**Kick-off: electric cigarette injector**

Many of our customers fill ready-made filter tubes at home, about twenty a day. Hand-operated fillers tire them and tear the paper. We want a tabletop electric injector that fills one tube at a time. Planned volume is 50,000 a year.

**Use**
- Tubes are 8.1 mm across, in two lengths: 84 mm and 100 mm, with 69 mm and 75 mm of room ahead of the filter. Both must fill properly without resetting the machine.
- Assume 150 N to pack a charge of tobacco and 50 N to push it into the tube. Nobody has measured either yet.
- Any effort asked of the hand stays under 50 N, and whatever the hand works must stand 100 N. The powered part of a fill takes 3 s at most.
- A jam must stop the machine and be shown to the user.
- Life: 22,000 fills, or three years.

**Size and mass**
- Ready to put away, the body is at most 170 mm wide, 130 mm deep and 110 mm high, over everything that sticks out except the mains lead.
- With whatever catches the filled tubes, it takes at most 300 mm of table width.
- Mass is 1.2 kg at most.

**Mains and dirt**
- It runs on 230 V through the usual figure-eight lead (IEC 60320 C7).
- It must pass IEC 60335-1 for safety and CISPR 14-1 for radio noise.
- Loose tobacco gets everywhere. It must not reach the electrics.

**Cost and making**
- Factory cost is to stay under €22, for a shop price near €65.
- We make small household appliances. Assembly is by hand on one line, with no shimming or adjusting by feel.
- The machine shop's rule is no cut wall under 0.8 mm, and its store holds bar but no thin tube.

# The design

## What one fill asks for

A fill has two jobs: press loose tobacco into a round rod (150 N over a short stroke), then push the rod into the tube (50 N over a long one). Both forces are assumed; nobody has measured them yet. The tube slips over a nozzle, so the rod must cross the whole nozzle.

One chamber has to serve 69 mm and 75 mm of room. I make it 73 mm long. The rod reaches the filter and slides the tube along the nozzle, by 11 mm for the short tube and 5 mm for the long one.

## Who does which job

| Choice | Alternative | Why it loses |
|---|---|---|
| Hand lever packs, motor injects | Motor for both | A second gearmotor or a clutch, against €22; the hand needs only about 35 N |
| Toggle past dead centre | Lever pushing the press bar directly | 150 N of tobacco pushes it open again unless a latch is added |
| Crank, slotted arm and link move the spoon | Rack under the chamber | The motor must reverse in every fill, and both ends need sensing |
| | Crank with a 60 mm rod straight to the carriage | 45 mm throw: its circle ends 25 mm past the nozzle's tip, under the tube, or on the other side makes the case over 170 mm wide |
| Flat gearmotor, 38 mm, shaft up | In-line gearmotor, 70 mm | Adds 32 mm to a 95 mm machine; the limit is 110 mm |

## Packing: a toggle that holds itself shut

Two 12 mm cranks on an 8 mm square shaft drive the compactor through 27 mm links. A 90° lever swing moves it 12.4 mm. The cranks stop 11° past dead centre, so the tobacco's push keeps the lever down.

The compactor moves at most 13.6 mm per radian. With the hand 75 mm out, 150 N × 13.6 / 75 = 27 N. Two wave springs press the bush flanges on the frame and hold the lever up: 2 × 90 N × 7.5 mm × 0.22 ≈ 300 N mm, or 4 N more at the hand.

The compactor's upper lip passes under a fixed cutter and shears off stray strands. The nominal gap is 0.10 mm after plating. With no shimming allowed, it has to come from the pieces: the frame's guide must be held to ±0.05 mm and the compactor milled to ±0.02 mm.

A child's finger fits the 11 mm mouth above the cutter, so the hopper must get a lid that blocks the lever until it is shut; the lock has to be worked out.

## Injecting: 90 mm from an 18 mm crank

The crank pin runs in an arm pivoted 32 mm from the motor shaft. The arm's tip is 80 mm out, so the stroke is 2 × 80 × 18/32 = 90 mm. The pusher ends about 2 mm past the nozzle's closed bore; with 80 mm it would leave tobacco inside.

The motor's current is to be limited to 0.64 A, which gives 2.2 N m on gears rated for 3 in short bursts. Going in, the pin passes 50 mm from the pivot: 2200 / (80 × 18/50) = 76 N. Coming back it passes at 14 mm: 2200 / (80 × 18/14) = 21 N, enough for an empty spoon only. One turn is one cycle, so a single home switch is enough.

## A nozzle between paper and spoon

The nozzle must enter an 8.1 mm tube and pass a spoon 7.2 mm high. I make it 7.9 mm outside and 7.4 mm inside, a 0.25 mm wall. A 0.8 mm wall would leave a 6.3 mm bore, so a nozzle turned in one piece would break the shop's rule. Its barrel is therefore a drawn tube, bought to size with its slanted end and soldered 3.6 mm deep into a collar turned from bar. A set screw on the collar's flat fixes the nozzle and lets it be changed.

A 9 mm funnel would thin the collar's mouth to 0.3 mm. At 7.9 mm it leaves (9.57 − 7.9) / 2 = 0.83 mm there, and 4.60 − 3.78 = 0.82 mm under the flat. The chamber's corners reach past this smaller mouth, so strands may catch there.

A rubber-tipped retainer pinches the paper with 5 N. The compactor lifts it off at the end of its withdrawal.

## Crumbs below, mains in the base

Crumbs fall through the spoon's track into a walled well with slots in the base. Inlet, rocker switch and a potted class II supply all sit in the base; only 24 V goes up to the board. Housing and base are flame-retardant ABS.

## Pieces and processes at 50,000 a year

| Pieces | Material | Process and what it asks |
|---|---|---|
| Housing, base; tray | ABS V0; ABS | Injection moulding: draft, even walls (housing 2.2 mm) |
| Frame | Aluminium A380 | Die casting, then reaming and tapping; zinc would weigh 2.5 times as much |
| Compactor, lever, carriage, crank wheel | Zinc | Die casting: cored lumps; compactor and lever are milled |
| Retainer; pusher, bushes | PA6; acetal | Moulding: thin even walls |
| Cranks, slotted arm; links; motor plate | C45; DC01; galvanised DX51D | Stamping; the arm is hardened. One link serves in three places |
| Guide cover; cutter | Stainless 430; 420 | Stamping; the cutter is hardened, then its edge ground |
| Spoon | Stainless 301, 0.3 mm | Blanked and formed from hard strip |
| Nozzle collar; roller | Brass C360; 42CrMo4 | Turning from bar |
| Shaft | C45 | Sawn square bar, grooved and cross-drilled |
| Rivets, pivot screws | C10C | Cold heading |
| Trim plates; retainer pad; spring; board | Aluminium 1050; NBR; stainless 304; FR4 | Blanking; die cutting; coiling; etching and soldering |

Bought: gearmotor with suppression, supply, inlet, rocker switch, two microswitches, lamps and spacers, guide rod, nozzle tube, wave springs, clips, screws and feet.

## Building it from the frame outwards

1. Set bushes and compactor in the frame; add cranks and links, then wave springs, shaft and clips.
2. Rivet arm, link and carriage together; hang them on the pivot and guide rod. Screw on pusher and spoon.
3. Screw on cover and cutter, then the board, then the motor on its plate.
4. Lay in the retainer and lower the housing, which keeps it and the guide rod in place.
5. Drop the lever over the shaft and screw it. With the lever up, slide in the nozzle, whose tube has been soldered in a jig that sets its slant to the flat.
6. Fit the mains parts in the base, plug in and close. Add trim plates and tray.

Pivots, roller and slot get food-grade grease. The bushes get none, because they are the lever's brake.

## Check against the brief

| Target | Verdict |
|---|---|
| Both tube lengths | To be tested: a 73 mm rod must compress by 4 mm in the short tube, and ends 2 mm inside the long one |
| 150 N packing, hand under 50 N | Met at the lever: 31 N at 75 mm, 36 N at the grip's inner end, before friction in the toggle; about 35 N estimated with it at 75 mm, and 41 N at the inner end. To be tested for the hand that steadies the case |
| 100 N on what the hand works | To be tested: lever, shaft, both stops and the rocker switch |
| 50 N injection | To be tested: 76 N before friction. Greased, the drive needs an estimated 2.0 of its 2.2 N m; dry, 2.7 |
| 3 s powered | To be tested: 1.5 s idle at 40 rpm, about 2.2 s estimated under 50 N throughout |
| Jam stops and shows | Missed until the board's circuit is worked out: current limit, three-second time-out, red lamp, motor backs the spoon out. Then to be tested |
| 22,000 fills | To be tested |
| Body 170 × 130 × 110 mm | Met without the lid: 148 × 115.5 × 95 mm, over the rocker switch; the lid, yet to be drawn, has 15 mm of height left |
| 300 mm with catcher | Met: 263 mm with the tray |
| 1.2 kg | To be weighed: 0.98 kg estimated |
| 230 V, C7 lead | Met: C8 inlet |
| IEC 60335-1, CISPR 14-1 | Missed until the lid and its lock are worked out: a child's finger gets through the 11 mm mouth to the cutter. All else is to be tested |
| Crumbs off the electrics | To be tested |
| €22 | Not costed; served by hand packing, one home switch and the shared link |
| No shimming or adjusting | Not shown yet: at the tolerance limits the cutter gap runs from 0.03 to 0.17 mm, but the frame's ±0.05 mm is as cast. Unless sample castings hold it along the whole chamber, guide and cutter seats must be milled |
| Cut walls of 0.8 mm | Met at the nozzle: 0.83 mm at the collar's mouth and 0.82 mm under its flat; the 0.25 mm barrel is drawn. Open at the compactor: its milled lips taper to 0.5 and 0.6 mm at the edge, so the shop must agree to that or they must get thicker |

Two weak spots remain. With the lever up, its tip stands 156 mm high and about 2 N there tips the case back, so the other hand must steady it. It must do so in packing too, when the pull on the lever can tip the case forward; whether that takes under 50 N is still to be measured. If it takes more, the feet's stance or the lever's height must change. And close to the ends of the spoon's stroke the crank multiplies force, so the current limit protects the linkage less there; what arm, link and pins must bear in such a jam has to be calculated.

The lid and the board's circuit aren't yet in the model that follows. Next:

1. Lay out the lid's lock and try it with a child's test finger.
2. Load the lever and the rocker switch with the case clamped down; then free the case and measure how hard the other hand must hold it in packing.
3. Pull on a soldered nozzle until it parts, and fill tubes through another to see whether strands catch at its mouth.
4. Design the board's circuit, then jam the spoon at several points of its stroke.
5. Add lid and circuit to the mass, and cost the whole machine.

All five steps hold up its release, and so do the other open points above and the measuring of both tobacco forces.

design.py (build123d, millimetres) builds the pieces and their assembly, and ends with product, the parts list, where each made piece names the folder of its shop programs. Its other words: bodies: what moves as one, the first standing still; joins: how the copies of a body hold; joints: a tree, each at 0 in the pose drawn; holds_by: the pair that keeps a setting, or hand, or load; loose: taken away before the rest moves; stops: copies that meet at the end of a range; loops: pins that close a linkage; followers: pushed along until they touch; springs: their two ends; cables: drawn only; order: each copy with the way it comes from, and how far; show: about six seconds of the product at work; along: threaded on before the wire is fixed; yearly: how many are made in a year; spec: the ratings, loads, sizes and flows of such a product; aside: pushed off its place meanwhile; tolerances: datums, sizes and fits that matter, by piece. Part 1 of 2:

FILE: design.py
"""Tabletop electric cigarette tube injector: a lever packs the tobacco, a gearmotor injects it."""
from functools import cache
from math import asin, atan2, cos, degrees, hypot, radians, sin, sqrt, tan

from build123d import *


# Case
HALF_X, HALF_Y, DECK, WALL, CASE_DRAFT = 71, 52, 78, 2.2, 0.6
CEILING = DECK - WALL
BASE_X, BASE_Y, BASE_LOW, BASE_TOP, BASE_FLOOR, RIM, BASE_TAPER = 148, 110, 1.5, 16, 4.2, 1.8, 2.5
BASE_CORNERS = (4.2, 12.2)  # front and rear, concentric with the housing's
SKIRT, SHELF, GATE_X = 10, 1.1, -30  # the housing stands on a shelf inside the base's rim, and is gated at the rear
TRAY_X, TRAY_Y, TRAY_LOW, TRAY_AT, TRAY_LIP = 113, 97, 1, (-132.2, -4), 1.5
TONGUE, HOOK, HOOK_SLANT = 30, 3, 30  # the tray hooks behind the base's rim
MID = -11  # middle of hopper, hump and toggle
HUMP_HALF, HUMP_R, HUB_R, CAP_END, BLEND = 56.5, 20, 15, 65.5, 0.8
HOPPER_HALF, HOPPER_TOP, HOPPER_KINK, HOPPER_FLARE = 39.5, 86, -16.5, 16
BAR_REAR, MOUTH_REAR, SLOPE_FOOT = -37, -24.2, -14.7  # the tobacco's mouth lies between the front bar and the ledge at the slope's foot
RECESS_X, RECESS_Y, RECESS_FLOOR = -58, -27, 65
TOP_PLATE, FRONT_PLATE, TRIM_T = (63, 9, 1), (72.5, 8.8, 0.5), 0.5  # length, width, corner
TOP_SEAT = Pos(MID, 33.4, 93.8) * Rot(10, 0, 0)
FRONT_SEAT = Pos(MID, 0.5 - HALF_Y, 79.4) * Rot(90 - CASE_DRAFT, 0, 0)
LAMPS, LAMP_DISH, LAMP_SPACER = [(63.5, 9), (63.5, -1.5)], 5.8, 20
CRUMB_WALL, CRUMB_WALL_TOP, CRUMB_SLOT, CRUMB_PITCH = -23, 52, (24, 8, 3), 27  # a well under the chamber, open below
CASE_BOSSES, PILOT = [(-64, -38, 54), (63.5, CRUMB_WALL, 67), (38, 43.5, 75), (-56, 43.5, 75)], 2.4
FEET = [(x, y) for x in (-65, 65) for y in (-47, 37)]
PANEL, PANEL_TOP, REAR_FACE, INLET_AT, ROCKER_AT = (5, 61.5), 42, 55.4, (20, 28), (51.5, 28)  # the base carries all mains parts
SUPPLY_AT, SUPPLY_EARS = (33, 4, 12), (-20, 20)

# Chamber and frame
AXIS_Y, AXIS_Z, CHAMBER_L, CHAMBER_H = -38, 71, 73, 7.4  # for 84 and 100 mm tubes, with 69 and 75 mm of room
LEFT, RIGHT = MID - CHAMBER_L / 2, MID + CHAMBER_L / 2
FLOOR, ROOF, UNDER = AXIS_Z - CHAMBER_H / 2, AXIS_Z + CHAMBER_H / 2, 64.5
FRAME_FRONT, FRAME_END, FRAME_DRAFT, SEAT_FACE, SEAT_R, SEAT_LOW = -49.2, 68, 1.5, -54, 6.5, 61
FRAME_SCREWS = [(-53.8, -14), (50.5, -21), (27, 45), (-56, 26)]
BEAM_Y = -45.4
CUTTER_SCREWS = [(MID + x, BEAM_Y) for x in (-30, -4, 22)]
CUTTER_EDGE, CUTTER_BEVEL, CUTTER_GAP, COVER_T = AXIS_Y + 4, 30, 0.12, 1  # the gap is 0.1 once the compactor is plated
STUDS, STUD_D = [(x, y) for x in (31.5, 41) for y in (BEAM_Y, -30.8)], 4  # the cover's strap hooks on these
NOZZLE_D, NOZZLE_BORE, NOZZLE_SEAT_D, NOZZLE_COLLAR, NOZZLE_SOCKET = 7.9, 7.4, 10, 11, 8  # fits 8.1 mm paper tubes
NOZZLE_ROOT = NOZZLE_SEAT_D - 0.03
NOZZLE_SEAT, NOZZLE_NECK, NOZZLE_OUT, NOZZLE_SLANT = 6.4, 3.6, 16, 45
FUNNEL, NOZZLE_FLAT = (7.9, 3), (2.8, 3.2, 4.6)  # mouth, length; the set screw's flat: behind the collar, width, from the axis
RETAINER_X, RETAINER_W, PAD_T, RETAINER_LIFT, SPRING_SEAT, SPRING_L = -62, 4, 2, 2.5, 16, 12
PAD_Y, SPRING_D, SPRING_WIRE = AXIS_Y + NOZZLE_D / 2 + PAD_T, 4.2, 0.5

# Toggle, whose cranks rest 11 degrees past dead centre, which eases the rod by 0.3
SHAFT_Y, SHAFT_Z, SHAFT_W, SHAFT_CORNER, SQUARE_HOLE = 32, 73, 8, 1, 8.1
LEVER_X, LEVER_W, SWING, GROOVES, GROOVE_PITCH = 54.2, 8.5, 90, 8, 2.5
CRANK_L, CRANK_T, CRANK_NOSE, CRANK_HUB, CRANK_REST, CRANK_IN = 12, 2, 5, 7.3, -14, 26.2
LINK_L, LINK_W, LINK_WAIST, LINK_T, PIN_D, TAIL_D, PLAY = 27, 9, 7, 1.5, 4, 3, 0.2
COMPACTOR_BACK, COMPACTOR_LIP, COMPACTOR_R = 20.5, 1.8, 3.5
COMPACTOR_T, COMPACTOR_STOCK = CHAMBER_H - CUTTER_GAP, 0.25  # top and underside are cast proud, and milled
SHAFT_ENDS = (-CRANK_IN - 5.5, LEVER_X + LEVER_W / 2 - MID)
CLIP_AT, CLIP_GROOVE, RIVET_HEAD = CRANK_IN + CRANK_T, (7, 0.95), (7, 1.2)
WAVE_L, BUSH_D, BUSH_L, BUSH_FLANGE = 3.7, 13, 4.8, (17, 1.2)  # the flanges brake the shaft with about 300 N mm; the retainer's spring turns it with 90
BUSH_AT, LUG_T, LUG_R = CRANK_IN - WAVE_L - BUSH_FLANGE[1], 5, 9


def toggle(angle):
    """The crank pin's y and z, and the compactor pin's y, at a crank angle."""
    y, z = SHAFT_Y - CRANK_L * cos(radians(angle)), SHAFT_Z + CRANK_L * sin(radians(angle))
    return y, z, y - sqrt(LINK_L**2 - (z - AXIS_Z) ** 2)


KNEE_Y, KNEE_Z, WRIST_Y = toggle(CRANK_REST)
PACK_STROKE = toggle(CRANK_REST + SWING)[2] - WRIST_Y
OPEN_BACK, COVER_POST = AXIS_Y + COMPACTOR_BACK + PACK_STROKE, 6.4  # the withdrawn compactor's back
COVER_SCREWS = [(MID + x, OPEN_BACK + COVER_POST / 2 + 0.6) for x in (-15, 15)] + [(MID + 33.5, BEAM_Y)]
WINDOW = [(CLIP_AT - 0.5, -12, 1), (35.5, -12, 1), (35.5, 26), (33.5, 30), (33.5, 41, 3), (BUSH_AT - 0.3, 41, 1),
          (BUSH_AT - 0.3, 12, 1), (CLIP_AT - 0.5, 12, 1)]  # for a toggle; it leaves the floor under the compactor's ear

# Spoon drive: a crank pin swings a slotted arm, whose link moves the carriage on a rod
PIVOT, MOTOR, THROW, ARM_L, ARM_W, ARM_T, ARM_Z = (-16, 43), (-16, 11), 18, 80, 17, 2, 57.5
ARM_SWING = degrees(asin(THROW / (PIVOT[1] - MOTOR[1])))
SPOON_STROKE = 2 * ARM_L * sin(radians(ARM_SWING))  # takes the pusher past the end of the nozzle's closed bore
ARM_TIP, CARRIAGE_Y = (PIVOT[0] + SPOON_STROKE / 2, PIVOT[1] - ARM_L * cos(radians(ARM_SWING))), -32
CARRIAGE_X = ARM_TIP[0] + sqrt(LINK_L**2 - (ARM_TIP[1] - CARRIAGE_Y) ** 2)
ROD_Y, ROD_Z, ROD_D, ROD_L, ROD_LUG, SLEEVE, SLEEVE_R = -44.6, 53.5, 6, 124, 4, -14, 4.5
ROD_START = FRAME_END + 0.5 - ROD_L
ROLLER_D, ROLLER_BORE, ROLLER_L, WHEEL_D, WHEEL_HUB, WHEEL_H, WHEEL_PAD, SET_SCREW_Z = 9, 4.6, 2.3, 48, 14, 7, 0.8, -4.5
WHEEL_TOP, PIN_BOSS = ARM_Z - PLAY - WHEEL_PAD, 6
PIVOT_D, PIVOT_SHOULDER, PIVOT_THREAD, PIVOT_HEAD, PIVOT_SOCKET = 4.5, ARM_T + 2 * PLAY, 5.5, (8, 2.6), (2.5, 1.8)
MOTOR_FACE, MOTOR_PLATE_T, GEARBOX = 47, 2, Vector(0, 12).rotate(Axis.Z, 45)  # the gearbox's middle, from its shaft
MOTOR_SCREWS = [tuple(GEARBOX + Vector(0, 20).rotate(Axis.Z, 45 + a))[:2] for a in (-80, 0, 80)]
MOTOR_POSTS = [(-56, 10), (-42, 42), (5, 43)]
SPOON_T, SPOON_R, SPOON_WEB, SPOON_BEND, SPOON_LEG, SPOON_NOSE, SPOON_HOLE = 0.3, 3.1, 0.36, 80, 0.4, 2.2, 2.3
SPOON_TIP, PUSHER = LEFT + 2 - CARRIAGE_X, RIGHT + 0.2 - CARRIAGE_X  # the tobacco leads the spoon, meets the filter, and eases the tube along the nozzle
FIN, TAIL, FIN_BACK, FIN_LOW = -10.5, 8.5, -0.9, ARM_Z + ARM_T - AXIS_Z
SPOON_SCREWS, SPOON_PILOT = [(x, -9) for x in (-6, 6)], 1.8

# Board and switches
SWITCH_H, SWITCH_W, SWITCH_PINS, BUTTON_OUT, BUTTON_TRAVEL = 9.7, 6.4, (-5.5, 2.6, 10.7), 1.3, 2.3
BOARD_TOP, BOARD_T, LEAD_HOLE = KNEE_Z - CRANK_NOSE - BUTTON_OUT - SWITCH_H, 1.6, 1
BOARD = [(10.5, -17.5, 2), (67, -17.5, 2), (67, 15, 2), (48, 15, 2), (48, 37, 2), (10.5, 37, 2)]
BOARD_POSTS = [(29, 19), (41, -13.5), (51.5, -13.5)]
PLUGS = {"supply": (44, 31, 2.5), "motor": (26, 30, 2)}  # x, y, pitch: JST XH and JST PH, which can't be swapped
ARM_AT = Pos(*PIVOT, ARM_Z) * Rot(0, 0, ARM_SWING - 90)
START_AT = Pos(MID + CRANK_IN + CRANK_T / 2, KNEE_Y, KNEE_Z - CRANK_NOSE) * Rot(0, 0, ARM_SWING - 90)
HOME_AT = ARM_AT * Pos(60, ARM_W / 2, BOARD_TOP + SWITCH_W / 2 - ARM_Z) * Rot(90, 0, 0)

# Outlines of the stampings: x, y, corner radius
ARM = [(-5.6, -5.6, 5), (9, -ARM_W / 2, 20), (64, -ARM_W / 2, 20), (ARM_L + 5, -4.8, 4),
       (ARM_L + 5, 4.8, 4), (64, ARM_W / 2, 20), (9, ARM_W / 2, 20), (-5.6, 5.6, 5)]
KNEE, LANDING = Vector(KNEE_Y - SHAFT_Y, KNEE_Z - SHAFT_Z), SHAFT_Z - FLOOR  # the crank's tail lands on the frame with the lever open
CRANK = [(KNEE.X - CRANK_NOSE, KNEE.Y - CRANK_NOSE, 4.9), (CRANK_HUB, KNEE.Y - CRANK_NOSE, 4.5), (CRANK_HUB, 5.8, 3), (LANDING, 8, 2),
         (LANDING, 13, 1.2), (1.2, 13, 1.5), (-1.5, CRANK_HUB, 2), (-5.5, CRANK_HUB, 3.5), (-9.5, KNEE.Y + CRANK_NOSE, 3),
         (KNEE.X - CRANK_NOSE, KNEE.Y + CRANK_NOSE, 4.9)]
COVER = [(-39, -32.3, 0.5), (LEFT - MID - 0.2, -32.3, 0.5), (LEFT - MID - 0.2, MOUTH_REAR, 0.5),  # it frames the chamber's opening, under the mouth
         (RIGHT - MID + 0.2, MOUTH_REAR, 0.5), (RIGHT - MID + 0.2, CUTTER_EDGE, 1), (26.9, FRAME_FRONT, 1), (56.5, FRAME_FRONT, 2),
         (56.5, -26, 2), (43, -13, 2), (21, -13, 2), (21, 5, 3), (-21, 5, 3), (-21, -13, 2), (-39, -13, 1)]  # its strap ties the chamber's front wall back
CUTTER = [(LEFT - MID + 0.2, FRAME_FRONT, 1), (26.5, FRAME_FRONT, 1), (RIGHT - MID - 0.2, CUTTER_EDGE, 0.5), (LEFT - MID + 0.2, CUTTER_EDGE, 0.5)]
MOTOR_PLATE = [(-62, 0, 4), (10, 0, 4), (10, 48, 4), (-48, 48, 4), (-48, 16, 9), (-62, 16, 4)]
ARM_SLOT = (PIVOT[1] - MOTOR[1], 2 * THROW + 1, ROLLER_D + 0.15)  # middle, length between centres, width
EYE = [(3.5, LINK_WAIST / 2, 4), (0.8, LINK_W / 2, 4.4), (-LINK_W / 2, LINK_W / 2, 4.4)]  # the link's waist clears the shaft's clip with the lever up
LINK_END = EYE + [(x, -y, r) for x, y, r in EYE[::-1]]
LINK = LINK_END + [(LINK_L - x, -y, r) for x, y, r in LINK_END]
PAD = [(x * RETAINER_W / 2, y * 2, 0.5) for x, y in ((-1, -1), (1, -1), (1, 1), (-1, 1))]

# Their holes: x, y, diameter
ARM_HOLES = [(0, 0, PIVOT_D + 0.15), (ARM_L, 0, TAIL_D + 0.1)]
CRANK_HOLES = [(KNEE.X, KNEE.Y, TAIL_D + 0.1)]
LINK_HOLES = [(x, 0, PIN_D + 0.15) for x in (0, LINK_L)]
CUTTER_HOLES = [(x - MID, y, 3.4) for x, y in CUTTER_SCREWS]
COVER_HOLES = [(x - MID, y, 3.4) for x, y in COVER_SCREWS] + [(x - MID, y, STUD_D + 0.3) for x, y in STUDS]
MOTOR_PLATE_HOLES = [(*MOTOR, 12.1), *[(x, y, 3.2) for x, y in MOTOR_POSTS], *[(MOTOR[0] + x, MOTOR[1] + y, 3.2) for x, y in MOTOR_SCREWS]]

ADD, CUT, KEEP = Mode.ADD, Mode.SUBTRACT, Mode.INTERSECT
UP, DOWN = (Align.CENTER, Align.CENTER, Align.MIN), (Align.CENTER, Align.CENTER, Align.MAX)


def rect(x0, x1, y0, y1, r=0):
    return [(x0, y0, r), (x1, y0, r), (x1, y1, r), (x0, y1, r)]


def centred(length, width, r=0):
    return rect(-length / 2, length / 2, -width / 2, width / 2, r)


def outline(corners):
    """A sketch from corners (x, y) or (x, y, radius)."""
    with BuildSketch() as sketch:
        Polygon(*[c[:2] for c in corners], align=None)
        for x, y, r in (c for c in corners if len(c) > 2 and c[2]):
            fillet(sketch.vertices().sort_by_distance((x, y, 0))[0], r)
    return sketch.sketch


def prism(shape, z0, z1, taper=0, mode=ADD):
    """Extrudes corners or a sketch from z0 to z1, narrowing by the taper."""
    start = Plane((0, 0, z0), z_dir=(0, 0, z1 - z0))
    with BuildPart() as part:
        extrude(Pos(0, 0, z0) * (outline(shape) if isinstance(shape, list) else shape), abs(z1 - z0), dir=start.z_dir)
        if taper:
            draft(part.faces().filter_by(lambda f: abs(f.normal_at().Z) < 0.5), start, taper)
    add(part.part, mode=mode)


def across(corners, x0, x1, mode=ADD):
    """Extrudes a side view (y, z) along x."""
    extrude(Plane.YZ.offset(x0) * outline(corners), x1 - x0, dir=(1, 0, 0), mode=mode)


def post(d, z0, z1, taper=0, mode=ADD):
    """A round post from z0 to z1, d across at z1."""
    turned([(0, z0), (d / 2 + abs(z1 - z0) * tan(radians(taper)), z0), (d / 2, z1), (0, z1)], mode)


def turned(corners, mode=ADD):
    """Revolves a half section (r, z) about z."""
    add(revolve(Plane.XZ * outline(corners), Axis.Z, mode=Mode.PRIVATE), mode=mode)


def tapped(z, way, deep=6):
    """A blind M3 hole from the face at z, upward (1) or downward (-1)."""
    turned([(r, z + way * h) for r, h in [(0, 0), (1.5, 0), (1.5, deep), (1.25, deep), (1.25, deep + 1.5), (0, deep + 2.25)]], CUT)


def arch(y, z, r, low):
    """A side view with a round top about (y, z), flaring down to low."""
    flare = tan(radians(2))
    foot, top = r + (z - low) * flare + 0.01, r - r * flare + 0.01
    return [(y - foot, low), (y + foot, low), (y + top, z + r, r - 0.01), (y - top, z + r, r - 0.01)]


def along_x(x, y=0, z=0):
    return Pos(x, y, z) * Rot(0, 90, 0)


# Housing

def case_plan(inset):
    x, y = HALF_X - inset + DECK * tan(radians(CASE_DRAFT)), HALF_Y - inset + DECK * tan(radians(CASE_DRAFT))
    front, rear = max(2 - inset, 1.3), 10 - inset
    return [(-x, -y, front), (x, -y, front), (x, y, rear), (-x, y, rear)]


def hopper_plan(inset):
    half, wide = HOPPER_HALF - inset, HOPPER_HALF - inset + (SHAFT_Y - HOPPER_KINK) * tan(radians(HOPPER_FLARE))
    side = [(half, -60, 0), (half, HOPPER_KINK, 4 + inset), (wide, SHAFT_Y, 0)]
    return [(MID + x, *rest) for x, *rest in side] + [(MID - x, *rest) for x, *rest in side[::-1]]


def slope(y, below=0):
    """A point of the loading slope, which runs into the hump."""
    run, rise = SHAFT_Y - SLOPE_FOOT, SHAFT_Z - DECK
    angle = atan2(rise, run) + asin((HUMP_R - 0.05) / hypot(run, rise))
    return y, DECK + (y - SLOPE_FOOT) * tan(angle) - below / cos(angle)


def barrel(inset):
    """The hump, and the lever's hub covers, above the deck."""
    x0, x1, x2, big, small = MID - HUMP_HALF + inset, MID + HUMP_HALF - inset, CAP_END - inset, HUMP_R - inset, HUB_R - inset
    with BuildPart() as part:
        with Locations(along_x(0, SHAFT_Y, SHAFT_Z)):
            turned([(0, x0 - 0.6), (big, x0 + 0.6, 6 - inset), (big, x1 - 0.6, 6 - inset), (0, x1 + 0.6)])
            turned([(0, MID), (small, MID), (small, x2 - 0.5, 4.5 - inset), (0, x2 + 0.5)])
        split(bisect_by=Plane.XY.offset(CEILING - 0.5))
    return part.part


def hopper(inset, side_view):
    with BuildPart() as part:
        prism(hopper_plan(inset), CEILING - 1, 95, 1)
        across(side_view, -HALF_X, HALF_X, KEEP)
        prism(case_plan(min(inset, WALL)), 0, 95, CASE_DRAFT, KEEP)
    return part.part


@cache
def housing_room():
    """The housing's inside, less its bosses"""
    with BuildPart() as room:
        prism(case_plan(WALL), 0, CEILING, CASE_DRAFT)
        add(barrel(WALL))
        add(hopper(2.5, [(SLOPE_FOOT - 3, 70), (25, 70), slope(25, WALL), slope(SLOPE_FOOT - 3, WALL)]))
        add(hopper(2.5, [(-60, 70), (BAR_REAR + 0.6, 70), (BAR_REAR - 1.9, HOPPER_TOP - WALL), (-60, HOPPER_TOP - WALL)]))
        prism(rect(MID - 30, MID + 30, 29.9, 36.9, 1), 85, 91.7, 3)
        prism(rect(-80, RECESS_X + WALL, -60, RECESS_Y + WALL), CEILING, RECESS_FLOOR - WALL, 1, CUT)
        across(arch(AXIS_Y, AXIS_Z, SEAT_R + 0.25, 70), RECESS_X + WALL, LEFT + 0.5)  # over the nozzle seat
        across(arch(AXIS_Y, AXIS_Z, NOZZLE_COLLAR / 2 + 0.2, 60), RECESS_X - 0.4, SEAT_FACE)
        prism(rect(RETAINER_X - 2.7, RETAINER_X + 2.7, PAD_Y - 2.5, RECESS_Y + 4), 60, AXIS_Z + 2.5, 1)
        prism(rect(ROD_START - 2.4, ROD_START - 0.4, -60, ROD_Y + 0.5), RECESS_FLOOR - WALL, ROD_Z - 2, 1, CUT)  # stop for the guide rod
        prism(rect(PANEL[0] + 2, PANEL[1] - 2, 45, HALF_Y + 2), 0, PANEL_TOP - 2, 1)  # notches for the mains parts and the tray's hook
        prism(rect(-HALF_X - 2, 4 - HALF_X, TRAY_AT[1] - TONGUE / 2 - 1, TRAY_AT[1] + TONGUE / 2 + 1), 0, BASE_TOP + HOOK + 2.5, 1)
        with Locations(*LAMPS):  # lead-ins
            post(3.1, CEILING - 0.1, CEILING + 0.7, 55)
        for x, y, z in CASE_BOSSES + [(x, y, FLOOR) for x, y in FRAME_SCREWS]:
            roof = RECESS_FLOOR - WALL if z < 60 else CEILING if y < 20 else SHAFT_Z + sqrt((HUMP_R - WALL) ** 2 - (abs(y - SHAFT_Y) + 1.2) ** 2)
            with Locations((x, y)):
                post(6, roof if y < 20 else 95, z, 0.6, CUT)
                post(PILOT - 2 * (roof - z) * tan(radians(0.6)), z - 1, roof, 0.6)
    return room.part


def front_seat():
    with BuildPart() as part:
        with Locations(FRONT_SEAT):
            prism(centred(FRONT_PLATE[0] + 0.4, FRONT_PLATE[1] + 0.4, 0.7), 0, 2)
    return part.part

@cache
def make_housing():
    with BuildPart() as bowl:
        prism(hopper_plan(WALL), 95, 74, 1)
        across([(BAR_REAR + 2.2, 74), (26, 74), (26, 95), (BAR_REAR - 1.6, 95)], -HALF_X, HALF_X, KEEP)
    with BuildPart() as mouth:  # through the deck, into the chamber; the ledge behind it has a round nose
        add(bowl)
        across([(-60, 74), (MOUTH_REAR - 0.2, 74), (MOUTH_REAR, DECK, BLEND), (MOUTH_REAR + 2, DECK), (MOUTH_REAR + 2, 95), (-60, 95)], -HALF_X, HALF_X, KEEP)
    with BuildPart() as walls:  # the hopper's walls and front bar, and the slope between them
        add(hopper(0, [(-60, 70), (25, 70), slope(25, 0.1), (HOPPER_KINK, HOPPER_TOP, 20), (-60, HOPPER_TOP)]))
        add(bowl, mode=CUT)
        fillet([e for e in walls.edges() if e.bounding_box().min.Z > HOPPER_TOP - 0.1 and e.length > WALL + 0.5 and e.center().Y < 24], BLEND)
        add(hopper(1, [slope(SLOPE_FOOT), (25, DECK), slope(25)]))
    with BuildPart() as pad:
        with Locations((MID, TOP_SEAT.position.Y)):
            prism(centred(TOP_PLATE[0] + 3, TOP_PLATE[1] + 2.8, 2.4), 88, 97, 3)
        split(bisect_by=Plane(TOP_SEAT).offset(0.4), keep=Keep.BOTTOM)
    with BuildPart() as hump:  # with the blend at its foot
        prism(centred(4 * HALF_X, 4 * HALF_Y), CEILING, DECK)
        add(barrel(0))
        split(bisect_by=Plane.XZ.offset(-SHAFT_Y))
        fillet([e for e in hump.faces().filter_by(Plane.XY).sort_by(Axis.Z)[-1].edges() if abs(e.center().X) < HALF_X and e.center().Y > 0], BLEND)
        mirror(about=Plane.XZ.offset(-SHAFT_Y))
        prism(case_plan(BLEND + 0.1), 0, 95, CASE_DRAFT, KEEP)
    with BuildPart() as housing:
        prism(case_plan(0), 0, DECK, CASE_DRAFT)
        fillet(housing.edges().group_by(Axis.Z)[-1], 0.8)
        split(bisect_by=Plane.XY.offset(SKIRT))
        add(walls)
        on_deck = [e for e in housing.edges() if abs(e.bounding_box().min.Z - DECK) + e.bounding_box().size.Z < 0.01 and abs(e.center().Y) < 50]
        fillet([e for e in on_deck if HOPPER_HALF - 1 < abs(e.center().X - MID) < 45 and e.center().Y < 10], BLEND)  # foot of the hopper's walls
        add([hump.part, pad.part])
        ridge = [(-8, -1), (-8, 0), (-5.4, 0, 4), (0, 2.85, SEAT_R + WALL), (5.4, 0, 4), (8, 0), (8, -1)]  # over the nozzle
        across([(AXIS_Y + y, DECK + z, *r) for y, z, *r in ridge], RECESS_X - 1, LEFT - 1.5)
        prism(rect(-80, RECESS_X, WALL - HALF_Y, RECESS_Y, 0.8), DECK + 2, RECESS_FLOOR, 1, CUT)
        prism(rect(LEVER_X - 4.8, LEVER_X + 4.8, SHAFT_Y - HUB_R - 0.6, SHAFT_Y + HUB_R + 0.6), 89, 74, 1, CUT)
        with Locations(*LAMPS):
            turned([(0, CEILING), (1.65, CEILING), (1.7, DECK - 1), (LAMP_DISH / 2, DECK), (0, DECK)], CUT)
        with Locations(TOP_SEAT):
            prism(centred(TOP_PLATE[0] + 0.6, TOP_PLATE[1] + 0.6, 1.3), 0.6, 0, 12, CUT)
        add([housing_room(), mouth.part, front_seat()], mode=CUT)
        fillet([e for e in housing.edges() for box in [e.bounding_box()]  # rim of the nozzle's recess
                if box.min.Z > DECK - 0.1 and box.max.X < RECESS_X + 0.3 and -50.5 < box.min.Y and box.max.Y < RECESS_Y + 0.3], 0.5)
    return housing.part


# Base and tray

def base_plan(inset):
    x, y, (front, rear) = BASE_X / 2 - inset, BASE_Y / 2 - inset, [r - inset for r in BASE_CORNERS]
    return [(-x, -y, front), (x, -y, front), (x, y, rear), (-x, y, rear)]


@cache
def base_room():
    """The pan's inside, less its pillars."""
    with BuildPart() as room:
        prism(base_plan(RIM + SHELF), SKIRT, BASE_FLOOR, BASE_TAPER)
        fillet(room.edges().group_by(Axis.Z)[0], 0.8)
        prism(base_plan(RIM), BASE_TOP, SKIRT, 1)
        with Locations((GATE_X, BASE_Y / 2 - RIM)):  # room for the vestige of the housing's gate
            prism(centred(12, 0.6), BASE_TOP, SKIRT, 1)
        with Locations((-BASE_X / 2, TRAY_AT[1])):  # notch for the tray's tongue
            prism(centred(8, TONGUE + 0.6), BASE_TOP, BASE_TOP - RIM, 3)
    return room.part


def rear_openings():
    """What the base's slide forms: holes for the inlet and the rocker switch"""
    with BuildPart() as part:
        for (x, z), size in ((INLET_AT, (20.2, 12)), (ROCKER_AT, (12.9, 19.2))):
            with Locations(Pos(x, REAR_FACE, z) * Rot(90, 0, 0)):
                prism(centred(*size), 0, 4)
    return part.part


@cache
def make_base():
    with BuildPart() as panel:
        prism(rect(*PANEL, BASE_Y / 2 - RIM + 0.05, REAR_FACE + 2), BASE_TOP - 0.6, PANEL_TOP, 0.6)
        split(bisect_by=Plane.XZ.offset(-REAR_FACE))
        add(rear_openings(), mode=CUT)
    with BuildPart() as base:
        prism(base_plan(0), BASE_TOP, BASE_LOW, BASE_TAPER)
        fillet(base.edges().group_by(Axis.Z)[0], 1)
        fillet(base.edges().group_by(Axis.Z)[-1], 0.6)
        add(base_room(), mode=CUT)
        add(panel)
        x, y, _ = CASE_BOSSES[2]
        prism(rect(x - 1, x + 1, y, BASE_Y / 2 - 0.9), BASE_FLOOR, PANEL_TOP - 4, 0.6)  # ties the panel to a pillar
        with Locations((0, CRUMB_WALL)):  # keeps crumbs from the electrics
            prism(centred(2 * (HALF_X - WALL + 0.4), 2.4), BASE_FLOOR, CRUMB_WALL_TOP, 0.6)
            prism(centred(BASE_X - 2 * RIM, 2.4), BASE_FLOOR, SKIRT, 0.6)
        with Locations((WALL + 1.2 - HALF_X, TRAY_AT[1])):  # screens the housing's notch for the tray
            prism(centred(RIM, TONGUE + 8), BASE_FLOOR, BASE_TOP + HOOK + 6, 0.6)
        with Locations((2, AXIS_Y - 2)), GridLocations(CRUMB_PITCH, 0, 4, 1):
            prism(centred(*CRUMB_SLOT), BASE_LOW, BASE_FLOOR, 3, CUT)
        for x, y, z in CASE_BOSSES:  # hollow pillars
            with Locations((x, y)):
                post(9, BASE_FLOOR, z, 0.6)
                post(6, BASE_LOW, z - 2, 0.6, CUT)
                post(3.2, z - 2, z, 1, CUT)
        with Locations(*[(SUPPLY_AT[0], SUPPLY_AT[1] + y) for y in SUPPLY_EARS]):
            post(6, BASE_FLOOR, SUPPLY_AT[2], 1)
            post(PILOT - 0.15, SUPPLY_AT[2], BASE_FLOOR, 0.6, CUT)
        with Locations(*FEET):
            post(10.4, BASE_LOW, 3, 5, CUT)
    return base.part


@cache
def tray_room():
    with BuildPart() as room:
        prism(centred(TRAY_X - 2 * RIM, TRAY_Y - 2 * RIM, 2), BASE_TOP, TRAY_LOW + RIM, 1.5)
        fillet(room.edges().group_by(Axis.Z)[0], 1.5)
    return room.part


@cache
def make_tray():
    lip, root, under = TRAY_X / 2 + TRAY_LIP, RIM + 0.3 - BASE_X / 2 - TRAY_AT[0], BASE_TOP - RIM
    tip = root + HOOK
    with BuildPart() as tray:
        prism(centred(TRAY_X, TRAY_Y, 3.6), BASE_TOP, TRAY_LOW, 1.5)
        fillet(tray.edges().group_by(Axis.Z)[0], 3)
        prism(rect(TRAY_X / 2 - 8, lip, 0.1 - TRAY_Y / 2, TRAY_Y / 2 - 0.1, 1.5), BASE_TOP, BASE_TOP - RIM, 2)
        prism(rect(TRAY_X / 2 - 8, tip + 0.1, -TONGUE / 2, TONGUE / 2, 0.6), BASE_TOP, under, 2)  # tongue and hook
        hook = [(root, under), (root + HOOK * tan(radians(HOOK_SLANT)), under - HOOK), (tip - 0.1, under - HOOK), (tip, under)]
        extrude(Plane.XZ * outline(hook), TONGUE / 2 - 1, both=True)
        add(tray_room(), mode=CUT)
        with GridLocations(TRAY_X - 24, TRAY_Y - 24, 2, 2):  # feet
            post(2.4, TRAY_LOW, 0, 10)
    return tray.part


def make_trim(size):
    with BuildPart() as plate:
        prism(centred(*size), 0, TRIM_T)
    return plate.part


def make_top_plate():
    return make_trim(TOP_PLATE)


def make_front_plate():
    return make_trim(FRONT_PLATE)


# Frame and chamber

@cache
def frame_casting():
    """The frame before drilling"""
    front, back, catch, rx, d = AXIS_Y - 3.55, AXIS_Y + CHAMBER_H / 2, OPEN_BACK - RETAINER_LIFT - 0.7, RETAINER_X, FRAME_DRAFT
    left, right = SEAT_FACE, FRAME_END
    with BuildPart() as frame:
        prism([(left, FRAME_FRONT, 1), (right, FRAME_FRONT, 1), (right, -30, 2), (56, -30, 2), (56, -9, 2), (33.5, -9, 3),
               (33.5, 37, 3), (32, 41, 3), (32, 49, 2), (-50, 49, 2), (-50, 36, 3), (-67.5, 36, 3), (-67.5, -24.4), (rx - 2.2, -24.4),
               (rx - 2.2, PAD_Y - 1.8), (rx + 2.2, PAD_Y - 1.8), (rx + 2.2, -24.4), (left, -24.4)], UNDER, FLOOR, d)
        for sign in (-1, 1):
            prism([(MID + sign * x, *rest) for x, *rest in WINDOW], FLOOR, UNDER, d, CUT)
        prism(rect(MID - BUSH_AT + 1, MID + BUSH_AT - 1, SHAFT_Y - 3.6, SHAFT_Y + 3.6), FLOOR, UNDER, d, CUT)  # lets the reamer pass between the lugs
        prism(rect(LEFT + 0.3, right - ROD_LUG, front, AXIS_Y - 0.7, 1.2), FLOOR, UNDER, d, CUT)  # track
        for y0, y1 in ((FRAME_FRONT + 0.1, FRAME_FRONT + 2.7), (front - 2.6, front)):  # the chamber's front wall is a channel
            prism(rect(SEAT_FACE + 1, right - 1, y0, y1), FLOOR, ROOF, d)
        prism(rect(right - ROD_LUG + 0.1, right - 0.1, FRAME_FRONT + 0.4, -30.4, 1), FLOOR, ROOF, d)
        prism(rect(RIGHT + 1, right - 1, back + 0.1, back + 2.9), FLOOR, ROOF, d)
        for x in (left, right - ROD_LUG):  # lugs of the guide rod
            prism(rect(x, x + ROD_LUG, FRAME_FRONT, 2 * ROD_Y - FRAME_FRONT, 1), UNDER, ROD_Z - 5, 1)
        prism(rect(left + 0.1, LEFT, BEAM_Y, back, 1.5), UNDER, SEAT_LOW, d)  # boss of the nozzle's set screw
        prism([(-49.8, 4), (-47.2, 4), (-47.2, 26), (-45, 30), (-45, 46.5, 2), (23, 46.5), (23, 48.8), (-49.8, 48.8, 2)], FLOOR, ROOF, d)  # rib round the window and the cranks' stops
        lugs = [(x, x + LUG_T, SHAFT_Y, SHAFT_Z, LUG_R) for x in (MID - BUSH_AT, MID + BUSH_AT - LUG_T)]
        for x0, x1, y, z, r in [(SEAT_FACE, LEFT, AXIS_Y, AXIS_Z, SEAT_R), *lugs]:
            with BuildPart():  # seats of the nozzle and the two bushes
                prism(rect(x0, x1, y - 12, y + 12), UNDER, z + r + 1, 1)
                across(arch(y, z, r, UNDER), x0 - 1, x1 + 1, KEEP)
        for x0, x1, y0, y1 in [(LEFT - 3, LEFT, AXIS_Y, catch), (RIGHT, RIGHT + 3, back, catch)]:  # the compactor's guide
            prism(rect(x0, x1, y0, y1), FLOOR, ROOF, d)
        for x0, x1, y0, y1 in [(-5.2, -2.2, -24, SPRING_SEAT + 3), (2.2, 5, -24, catch), (2.2, 5, catch + 7.8, SPRING_SEAT + 3)]:  # retainer channel
            prism(rect(rx + x0, rx + x1, y0, y1), FLOOR, ROOF, d)
        prism(rect(rx - 3.5, rx + 3.5, SPRING_SEAT - 0.1, SPRING_SEAT + 2.6), FLOOR, ROOF - 0.5, d)
        prism(rect(rx - 1.65, rx + 1.65, SPRING_SEAT - 1, SPRING_SEAT + 4), ROOF, AXIS_Z - 1.6, d, CUT)
        with Locations(*CUTTER_SCREWS, *COVER_SCREWS, *STUDS):
            post(COVER_POST, FLOOR, ROOF, d)
        with Locations(*STUDS):
            post(STUD_D, ROOF, ROOF + COVER_T - 0.05, d)
        for places, z in ((MOTOR_POSTS, MOTOR_FACE + MOTOR_PLATE_T), (BOARD_POSTS, BOARD_TOP), ([PIVOT], ARM_Z + ARM_T + PLAY)):
            with Locations(*places):
                turned([(0, UNDER), (4.4, UNDER), (3.4, UNDER - 0.6, 0.8), (3.1, z), (0, z)])
        with Locations(*FRAME_SCREWS):
            post(3.2, FLOOR, UNDER, 3, CUT)
    return frame.part


@cache
def make_frame():
    with BuildPart() as frame:
        add(frame_casting())
        with Locations(*CUTTER_SCREWS, *COVER_SCREWS):
            tapped(ROOF, -1)
        with Locations(*MOTOR_POSTS):
            tapped(MOTOR_FACE + MOTOR_PLATE_T, 1)
        with Locations(*BOARD_POSTS):
            tapped(BOARD_TOP, 1)
        with Locations(PIVOT):
            post(3, ARM_Z, FLOOR, mode=CUT)
        with Locations(along_x(MID, SHAFT_Y, SHAFT_Z)):
            Cylinder(BUSH_D / 2, 2 * BUSH_AT + 1, mode=CUT)
        with Locations(along_x(0, AXIS_Y, AXIS_Z)):
            turned([(0, SEAT_FACE - 1), (NOZZLE_SEAT_D / 2, SEAT_FACE - 1), (NOZZLE_SEAT_D / 2, LEFT + 0.5), (0, LEFT + 3.5)], CUT)
        with Locations((SEAT_FACE + NOZZLE_FLAT[0], AXIS_Y)):
            post(3, SEAT_LOW, AXIS_Z, mode=CUT)
        with Locations(along_x(0, ROD_Y, ROD_Z)):
            post(ROD_D + 0.02, ROD_START, FRAME_END, mode=CUT)
    return frame.part


def stamping(corners, t, holes):
    """A flat piece with holes (x, y, d)."""
    with BuildPart() as part:
        prism(corners, 0, t)
        for x, y, d in holes:
            with Locations((x, y)):
                post(d, 0, t, mode=CUT)
    return part.part


def make_cover():
    return stamping(COVER, COVER_T, COVER_HOLES)


def make_cutter():
    with BuildPart() as cutter:
        add(stamping(CUTTER, COVER_T, CUTTER_HOLES))
        across([(CUTTER_EDGE, 0), (CUTTER_EDGE, 2), (CUTTER_EDGE - 2 / tan(radians(CUTTER_BEVEL)), 2)], -40, 40, CUT)
    return cutter.part


@cache
def make_nozzle():
    """The turned collar, with a socket for the tube"""
    bore, socket, root, (at, wide, flat) = NOZZLE_BORE / 2, NOZZLE_SOCKET / 2, NOZZLE_ROOT / 2, NOZZLE_FLAT
    with BuildPart() as nozzle:
        turned([(bore, FUNNEL[1] - NOZZLE_SEAT), (FUNNEL[0] / 2, -NOZZLE_SEAT), (root - 0.2, -NOZZLE_SEAT), (root, 0.2 - NOZZLE_SEAT), (root, 0),
                (NOZZLE_COLLAR / 2, 0), (NOZZLE_COLLAR / 2, NOZZLE_NECK), (socket, NOZZLE_NECK), (socket, 0), (bore, 0)])
        prism(rect(-6, -flat, -6, 6), -at - wide / 2, wide / 2 - at, mode=CUT)  # clocks the slant and bears the push
    return nozzle.part


def make_nozzle_tube():
    """Drawn tube, bought to size and soldered into the collar"""
    bore, out = NOZZLE_BORE / 2, NOZZLE_D / 2
    with BuildPart() as tube:
        turned([(bore, 0), (out, 0), (out, NOZZLE_OUT), (bore, NOZZLE_OUT)])
        split(bisect_by=Plane((0, bore, NOZZLE_OUT), z_dir=(0, -sin(radians(NOZZLE_SLANT)), cos(radians(NOZZLE_SLANT)))), keep=Keep.BOTTOM)
    return tube.part


def compactor_pockets():
    with BuildPart() as pockets:
        with Locations((0, 12.3)), GridLocations(14, 0, 5, 1):
            prism(centred(12, 12, 1.5), -CHAMBER_H / 2 - COMPACTOR_STOCK, 1.3, 3)
        fillet(pockets.edges().group_by(Axis.Z)[-1], 0.8)
    return pockets.part


@cache
def compactor_casting():
    half, high, wrist, ear = CHAMBER_L / 2 - 0.15, COMPACTOR_T / 2, WRIST_Y - AXIS_Y, CLIP_AT
    side = [(half, 0), (half, COMPACTOR_BACK, 0.5), (ear, COMPACTOR_BACK, 1), (ear, wrist + 3.5, 1), (ear - 5, wrist + 3.5, 1), (ear - 5, COMPACTOR_BACK, 2)]
    with BuildPart() as compactor:
        prism(side + [(-x, *rest) for x, *rest in side[::-1]], 0, high + COMPACTOR_STOCK, 1)
        mirror(about=Plane.XY)
        split(bisect_by=Plane.XZ.offset(-COMPACTOR_LIP), keep=Keep.BOTTOM)
        with Locations(along_x(0)):
            Cylinder(COMPACTOR_R, 80, mode=CUT)
        across([(COMPACTOR_LIP, high - 0.15), (COMPACTOR_LIP + 1.8, high + 0.3), (COMPACTOR_LIP, high + 0.3)], -40, 40, CUT)  # leads the lip under the cutter
        with Locations(along_x(0, wrist), Rot(0, 180, 0) * along_x(0, wrist)):
            turned([(0, ear - 1), (PIN_D / 2, ear - 1), (PIN_D / 2, ear + 3.8, 0.5), (0, ear + 3.8)])
        add(compactor_pockets(), mode=CUT)
    return compactor.part


def make_compactor():
    with BuildPart() as compactor:
        add(compactor_casting())
        Box(2 * CHAMBER_L, 2 * CHAMBER_L, COMPACTOR_T, mode=KEEP)
    return compactor.part


@cache
def make_retainer():
    """Pinches the paper on the nozzle; the withdrawing compactor lifts it by its side arm"""
    half, catch = RETAINER_W / 2, OPEN_BACK - RETAINER_LIFT - PAD_Y
    reach, back = LEFT + 3.5 - RETAINER_X, SPRING_SEAT - SPRING_L - PAD_Y
    plan = [(-half, 0), (half, 0), (half, catch, 0.5), (reach, catch), (reach, catch + 3.2), (half, catch + 3.2, 0.5), (half, back), (-half, back)]
    with BuildPart() as retainer:
        prism(plan, 0, CEILING - 0.3 - AXIS_Z, 1)
        prism(plan, 0, FLOOR + 0.1 - AXIS_Z, 1)
        prism(rect(-3, 3, -1, RECESS_Y + WALL + 0.6 - PAD_Y), 5, 2, 3, CUT)
        prism(rect(-0.75, 0.75, 11, back - 2, 0.5), CEILING - AXIS_Z, 0, 1, CUT)
        with Locations(Rot(-90, 0, 0)):
            post(2.8, back - 1, back + SPRING_L + 3)
    return retainer.part


def make_pad():
    return stamping(PAD, PAD_T, [])


def ring(outer, bore, high):
    with BuildPart() as part:
        Cylinder(outer / 2, high, align=UP)
        Cylinder(bore / 2, high, align=UP, mode=CUT)
    return part.part


def make_spring():
    return ring(SPRING_D, SPRING_D - 2 * SPRING_WIRE, SPRING_L)


# Lever and toggle

def lever_pockets():
    with BuildPart() as pockets:
        for sign in (-1, 1):
            prism([(sign * x, y, 1) for x, y in [(7, -10.4), (11.2, -6), (12.6, 0), (11.2, 6), (7.2, 10.4), (2.8, 12.4), (2.8, 7.6), (7, 6)]], 0, 2.6 - LEVER_W, 2)
        fillet(pockets.edges().group_by(Axis.Z)[0], 0.6)
    return pockets.part

@cache
def lever_casting():
    """Seen from the side, with the shaft along z and the arm toward -x."""
    grip, tip = (-63, 11.2), (-83.5, 9)
    with BuildPart() as lever:
        prism([(-6, 12, 0.5), (-22, 15.4, 60), (-43, 14.3, 150), (*grip, 50), (*tip, 0.6), (tip[0], 6.6, 0.6),
               (grip[0], 7, 100), (-42, 9, 100), (-10, 6.5, 0.5)], 0, -LEVER_W, 1)
        post(2 * HUB_R - 0.3, 0, -LEVER_W, 1)
        prism(rect(-78, -75.5, DECK - SHAFT_Z, 8, 0.6), 0, -LEVER_W, 1)  # stop on the deck
        fall = (grip[1] - tip[1]) / (grip[0] - tip[0])
        with Locations(*[(grip[0] - s, grip[1] - s * fall) for s in (1.5 + k * GROOVE_PITCH for k in range(GROOVES))]):
            prism(rect(-0.5, 0.5, -0.5, 1), -LEVER_W, 0, 1, CUT)
        add(lever_pockets(), mode=CUT)
        prism(rect(0.3 - SHAFT_W / 2, SHAFT_W / 2 - 0.3, -HUB_R - 1, SHAFT_W / 2 - 0.4, 1.5), -LEVER_W, 0, 1.5, CUT)
    return lever.part


@cache
def make_lever():
    with BuildPart() as lever:
        add(lever_casting())
        prism(rect(-SQUARE_HOLE / 2, SQUARE_HOLE / 2, -HUB_R - 2, SHAFT_W / 2, SHAFT_CORNER), 0, -LEVER_W, mode=CUT)  # slips over the shaft
        with Locations(Pos(0, 0, -LEVER_W / 2) * Rot(-90, 0, 0)):
            tapped(SHAFT_W / 2, 1, 7)
    return lever.part


@cache
def make_shaft():
    """Drawn square bar, along z"""
    (left, right), (groove, wide) = SHAFT_ENDS, CLIP_GROOVE
    with BuildPart() as shaft:
        prism(centred(SHAFT_W, SHAFT_W, SHAFT_CORNER), left, right)
        turned([(0, left), (4.4, left), (5.9, left + 1.5), (5.9, right - 1.5), (4.4, right), (0, right)], KEEP)
        with Locations((0, 0, CLIP_AT), (0, 0, -CLIP_AT - wide)):
            add(ring(2 * SHAFT_W, groove, wide), mode=CUT)
        with Locations(along_x(0, 0, LEVER_X - MID)):
            Cylinder(1.7, SHAFT_W + 1, mode=CUT)
    return shaft.part


def make_bush():
    """Turns with the shaft; a wave spring presses its flange on the frame, as the lever's brake"""
    r, (flange, t) = BUSH_D / 2 - 0.1, BUSH_FLANGE
    with BuildPart() as bush:
        turned([(0, -BUSH_L), (r - 0.3, -BUSH_L), (r, 0.5 - BUSH_L), (r, 0), (flange / 2, 0), (flange / 2, t), (0, t)])
        prism(centred(SQUARE_HOLE, SQUARE_HOLE, SHAFT_CORNER), -BUSH_L, t, mode=CUT)
    return bush.part


def make_crank():
    with BuildPart() as crank:
        add(stamping(CRANK, CRANK_T, CRANK_HOLES))
        prism(centred(SQUARE_HOLE, SQUARE_HOLE, SHAFT_CORNER), 0, CRANK_T, mode=CUT)
    return crank.part


def make_link():
    return stamping(LINK, LINK_T, LINK_HOLES)


def rivet(tail):
    """A shoulder rivet: the link turns on the shoulder, above z = 0."""
    top, head = LINK_T + 2 * PLAY, RIVET_HEAD[0] / 2
    with BuildPart() as part:
        turned([*tail, (TAIL_D / 2, 0), (PIN_D / 2, 0), (PIN_D / 2, top), (head, top), (head, top + RIVET_HEAD[1], 0.4), (0, top + RIVET_HEAD[1])])
    return part.part


def make_rivet():
    return rivet([(0, -CRANK_T - 1), (2.25, -CRANK_T - 1, 0.5), (2.25, -CRANK_T), (TAIL_D / 2, -CRANK_T)])


# Spoon drive

@cache
def make_spoon():
    """A half-round trough, open toward +y, with a tab that is screwed to the carriage"""
    face, web = -SPOON_R - SPOON_T, SPOON_WEB / 2
    with BuildSketch() as side:
        with BuildLine():
            arc = CenterArc((0, web), SPOON_R + SPOON_T / 2, 180, -SPOON_BEND)
            PolarLine(arc @ 1, SPOON_LEG, direction=arc % 1)
        trace(line_width=SPOON_T)
    with BuildPart() as spoon:
        for shape, end in ((side.sketch, TAIL), (side.sketch.mirror(Plane.XZ), FIN - 1)):
            extrude(Plane.YZ.offset(SPOON_TIP) * shape, end - SPOON_TIP, dir=(1, 0, 0))
        across(rect(face, -SPOON_R, -web, web), SPOON_TIP, TAIL)
        across(rect(face, -SPOON_R, FIN_LOW, 0), FIN, TAIL)
        split(bisect_by=Plane((SPOON_TIP, -SPOON_NOSE, 0), z_dir=(1, -1, 0)))  # a nose that can't snag the paper
        with Locations(*[Pos(x, 0, z) * Rot(90, 0, 0) for x, z in SPOON_SCREWS]):
            Cylinder(SPOON_HOLE / 2, 10, mode=CUT)
    return spoon.part


def pusher_pocket():
    with BuildPart() as pocket, Locations(Rot(90, 0, 0)):
        prism(rect(PUSHER + 2, TAIL - 2, -1.4, 1.4, 1), SPOON_R, -1.2, 2)
    return pocket.part


@cache
def make_pusher():
    """Lies in the spoon's tail; its fin goes down through the track"""
    with BuildPart() as pusher:
        with Locations(along_x(0)):
            post(2 * SPOON_R, PUSHER, TAIL)
        across(rect(-SPOON_R, 0, FLOOR + PLAY - AXIS_Z, 0), FIN, TAIL)
        across(rect(-SPOON_R, FIN_BACK, FIN_LOW, 0), FIN, TAIL)
        add(pusher_pocket(), mode=CUT)
        with Locations(*[Pos(x, 0, z) * Rot(90, 0, 0) for x, z in SPOON_SCREWS]):
            Cylinder(SPOON_HOLE / 2, 10, mode=CUT)
    return pusher.part


def sleeve_core():
    with BuildPart() as core, Locations(along_x(0, ROD_Y - AXIS_Y, ROD_Z - AXIS_Z)):
        post(ROD_D - 1.4, TAIL + 25, SLEEVE, 1.2)
    return core.part


@cache
def carriage_casting():
    """A sleeve for the guide rod, a shelf for the link's rivet, and two bosses for the pusher's fin"""
    rod, eye = ROD_Y - AXIS_Y, CARRIAGE_Y - AXIS_Y
    with BuildPart() as carriage:
        prism(rect(SLEEVE, TAIL, rod - 6, rod + 6), FIN_LOW, FIN_LOW - 12, 1)
        across([(y, -z, *r) for y, z, *r in arch(rod, AXIS_Z - ROD_Z, SLEEVE_R, -FIN_LOW)], SLEEVE - 1, TAIL + 1, KEEP)
        add(sleeve_core(), mode=CUT)
        prism([(-TAIL, rod), (TAIL, rod), (TAIL, eye + 2, 1), (3, eye + 4.5, 4), (-3, eye + 4.5, 4), (-TAIL, eye + 2, 1)], FIN_LOW, FIN_LOW - ARM_T, 1)
        with Locations(*[(x, 0) for x, _ in SPOON_SCREWS]):
            prism(rect(-2.3, 2.3, FIN_BACK, eye + 1, 0.5), FIN_LOW, UNDER - 0.4 - AXIS_Z, 0.6)
        with Locations((0, eye)):
            post(TAIL_D + 0.1, FIN_LOW, FIN_LOW - ARM_T, 1, CUT)
    return carriage.part


def make_carriage():
    with BuildPart() as carriage:
        add(carriage_casting())
        with Locations(along_x(0, ROD_Y - AXIS_Y, ROD_Z - AXIS_Z)):
            post(ROD_D + 0.03, SLEEVE, TAIL, mode=CUT)
        with Locations(*[Pos(x, 0, z) * Rot(90, 0, 0) for x, z in SPOON_SCREWS]):
            Cylinder(SPOON_PILOT / 2, 20, mode=CUT)
    return carriage.part


def make_arm():
    with BuildPart() as arm:
        add(stamping(ARM, ARM_T, ARM_HOLES))
        with BuildSketch(), Locations((ARM_SLOT[0], 0)):
            SlotCenterToCenter(*ARM_SLOT[1:])
        extrude(amount=ARM_T, mode=CUT)
    return arm.part


def make_pivot_screw():
    top, head = PIVOT_SHOULDER + PIVOT_HEAD[1], PIVOT_HEAD[0] / 2
    with BuildPart() as screw:
        turned([(0, -PIVOT_THREAD), (1.5, -PIVOT_THREAD), (1.5, -0.5), (1.34, -0.5), (1.34, 0), (PIVOT_D / 2, 0),
                (PIVOT_D / 2, PIVOT_SHOULDER), (head, PIVOT_SHOULDER), (head, top, 0.5), (0, top)])
        with BuildSketch(Plane.XY.offset(top)):
            RegularPolygon(PIVOT_SOCKET[0] / 2, 6, major_radius=False)
        extrude(amount=-PIVOT_SOCKET[1], mode=CUT)
    return screw.part


@cache
def wheel_casting():
    with BuildPart() as wheel:
        post(WHEEL_D, 0, -2.5, 2)
        turned([(0, -2.5), (WHEEL_HUB / 2 + 0.8, -2.5), (WHEEL_HUB / 2, -3), (WHEEL_HUB / 2 - 0.15, -WHEEL_H), (0, -WHEEL_H)])
        with Locations((THROW, 0)):
            post(ROLLER_D + 2.5, 0, WHEEL_PAD, 5)  # carries the roller and the arm's rails
            post(6.4, -2.5, WHEEL_PAD - PIN_BOSS, 2)
        post(4.5, -WHEEL_H, 0, 2, CUT)
    return wheel.part


def wheel_bore():
    """For the gearmotor's 6 mm shaft with a flat."""
    with BuildSketch() as bore:
        Circle(3.03)
        with Locations((0, -2.53)):
            Rectangle(6, 2, align=(Align.CENTER, Align.MAX), mode=CUT)
    return bore.sketch


def make_wheel():
    with BuildPart() as wheel:
        add(wheel_casting())
        prism(wheel_bore(), 0, -WHEEL_H, mode=CUT)
        with Locations(Pos(0, 0, SET_SCREW_Z) * Rot(90, 0, 0)):
            post(3, 2, 8, mode=CUT)
        with Locations((THROW, 0)):
            post(3, WHEEL_PAD, -WHEEL_H, mode=CUT)
    return wheel.part


def make_roller():
    return ring(ROLLER_D, ROLLER_BORE, ROLLER_L)


def make_motor_plate():
    return stamping(MOTOR_PLATE, MOTOR_PLATE_T, MOTOR_PLATE_HOLES)


def board_leads():
    """Where the leads of switches, lamps and plugs pass through the board."""
    on = lambda place, z: [tuple((place * Pos(x, 0, z)).position)[:2] for x in SWITCH_PINS]
    return {"start": on(START_AT, 0), "home": on(HOME_AT, -BUTTON_OUT - SWITCH_H - 2),
            **{name: [(x, y - 1.27), (x, y + 1.27)] for name, (x, y) in zip(("green", "red"), LAMPS)},
            **{name: [(x, y - pitch / 2), (x, y + pitch / 2)] for name, (x, y, pitch) in PLUGS.items()}}


def make_board():
    return stamping(BOARD, BOARD_T, [(x, y, 3.2) for x, y in BOARD_POSTS] + [(x, y, LEAD_HOLE) for leads in board_leads().values() for x, y in leads])


# Bought parts

@cache
def make_screw(d, length, tapping=False):
    head, high = {3: (2.8, 2.4), 2.9: (2.75, 2.4), 2.2: (2.1, 1.8)}[d]
    tip = [(0.1 * d, -length), (d / 2, 0.8 * d - length)] if tapping else [(d / 2 - 0.35, -length), (d / 2, 0.35 - length)]
    with BuildPart() as screw:
        turned([(0, -length), *tip, (d / 2, 0), (head, 0), (head, high, 0.55 * high), (0, high)])
        with Locations((0, 0, high)), PolarLocations(0, 2, angular_range=180):
            Box(d, 0.22 * d, 0.6 * high, align=DOWN, mode=CUT)
    return screw.part


def make_set_screw():
    with BuildPart() as screw:
        turned([(0, -4), (1.15, -4), (1.5, -3.65), (1.5, 0), (0, 0)])
        with BuildSketch():
            RegularPolygon(0.75, 6, major_radius=False)
        extrude(amount=-1.5, mode=CUT)
    return screw.part


def make_clip(groove, outer, t):
    with BuildPart() as clip:
        add(ring(outer, groove, t))
        prism(rect(0, outer, -0.42 * groove, 0.42 * groove), 0, t, mode=CUT)
    return clip.part


def make_gearmotor():
    with BuildPart() as motor:
        with Locations(GEARBOX):
            post(48, 0, -15)
            post(36, -15, -38)
            post(20, -38, -40.5)  # the brushes' filter, potted on the end cap
            with GridLocations(24, 0, 2, 1):
                prism(centred(0.6, 3), -38, -41)
        post(12, 0, MOTOR_PLATE_T)
        post(6.05, -4, MOTOR_PLATE_T, mode=CUT)
        with Locations(*MOTOR_SCREWS):
            post(3, 0, -6, mode=CUT)
    return motor.part


def make_motor_shaft():
    with BuildPart() as shaft:
        post(6, -4, WHEEL_TOP - 0.3 - MOTOR_FACE)
        prism(rect(-3, 3, -4, -2.5), MOTOR_PLATE_T + 0.1, 20, mode=CUT)
    return shaft.part


def make_rod():
    with BuildPart() as rod:
        post(ROD_D, 0, ROD_L)
        chamfer(rod.edges().filter_by(GeomType.CIRCLE), 0.3)
    return rod.part


def make_switch(lying):
    """A subminiature microswitch below the tip of its pressed button, with straight or bent pins."""
    low = -BUTTON_OUT - SWITCH_H
    with BuildPart() as switch:
        with Locations((SWITCH_PINS[1], 0)):
            prism(centred(19.8, SWITCH_W, 0.5), low, -BUTTON_OUT)
        prism(centred(2.1, 4.1), -BUTTON_OUT, -6, mode=CUT)
        with Locations(*[(x, 0) for x in SWITCH_PINS]):
            prism(centred(0.8, 0.5), low, low - (2.25 if lying else 3.2))
            if lying:
                prism(rect(-0.4, 0.4, -SWITCH_W / 2 - 3.2, 0), low - 1.75, low - 2.25)
    return switch.part
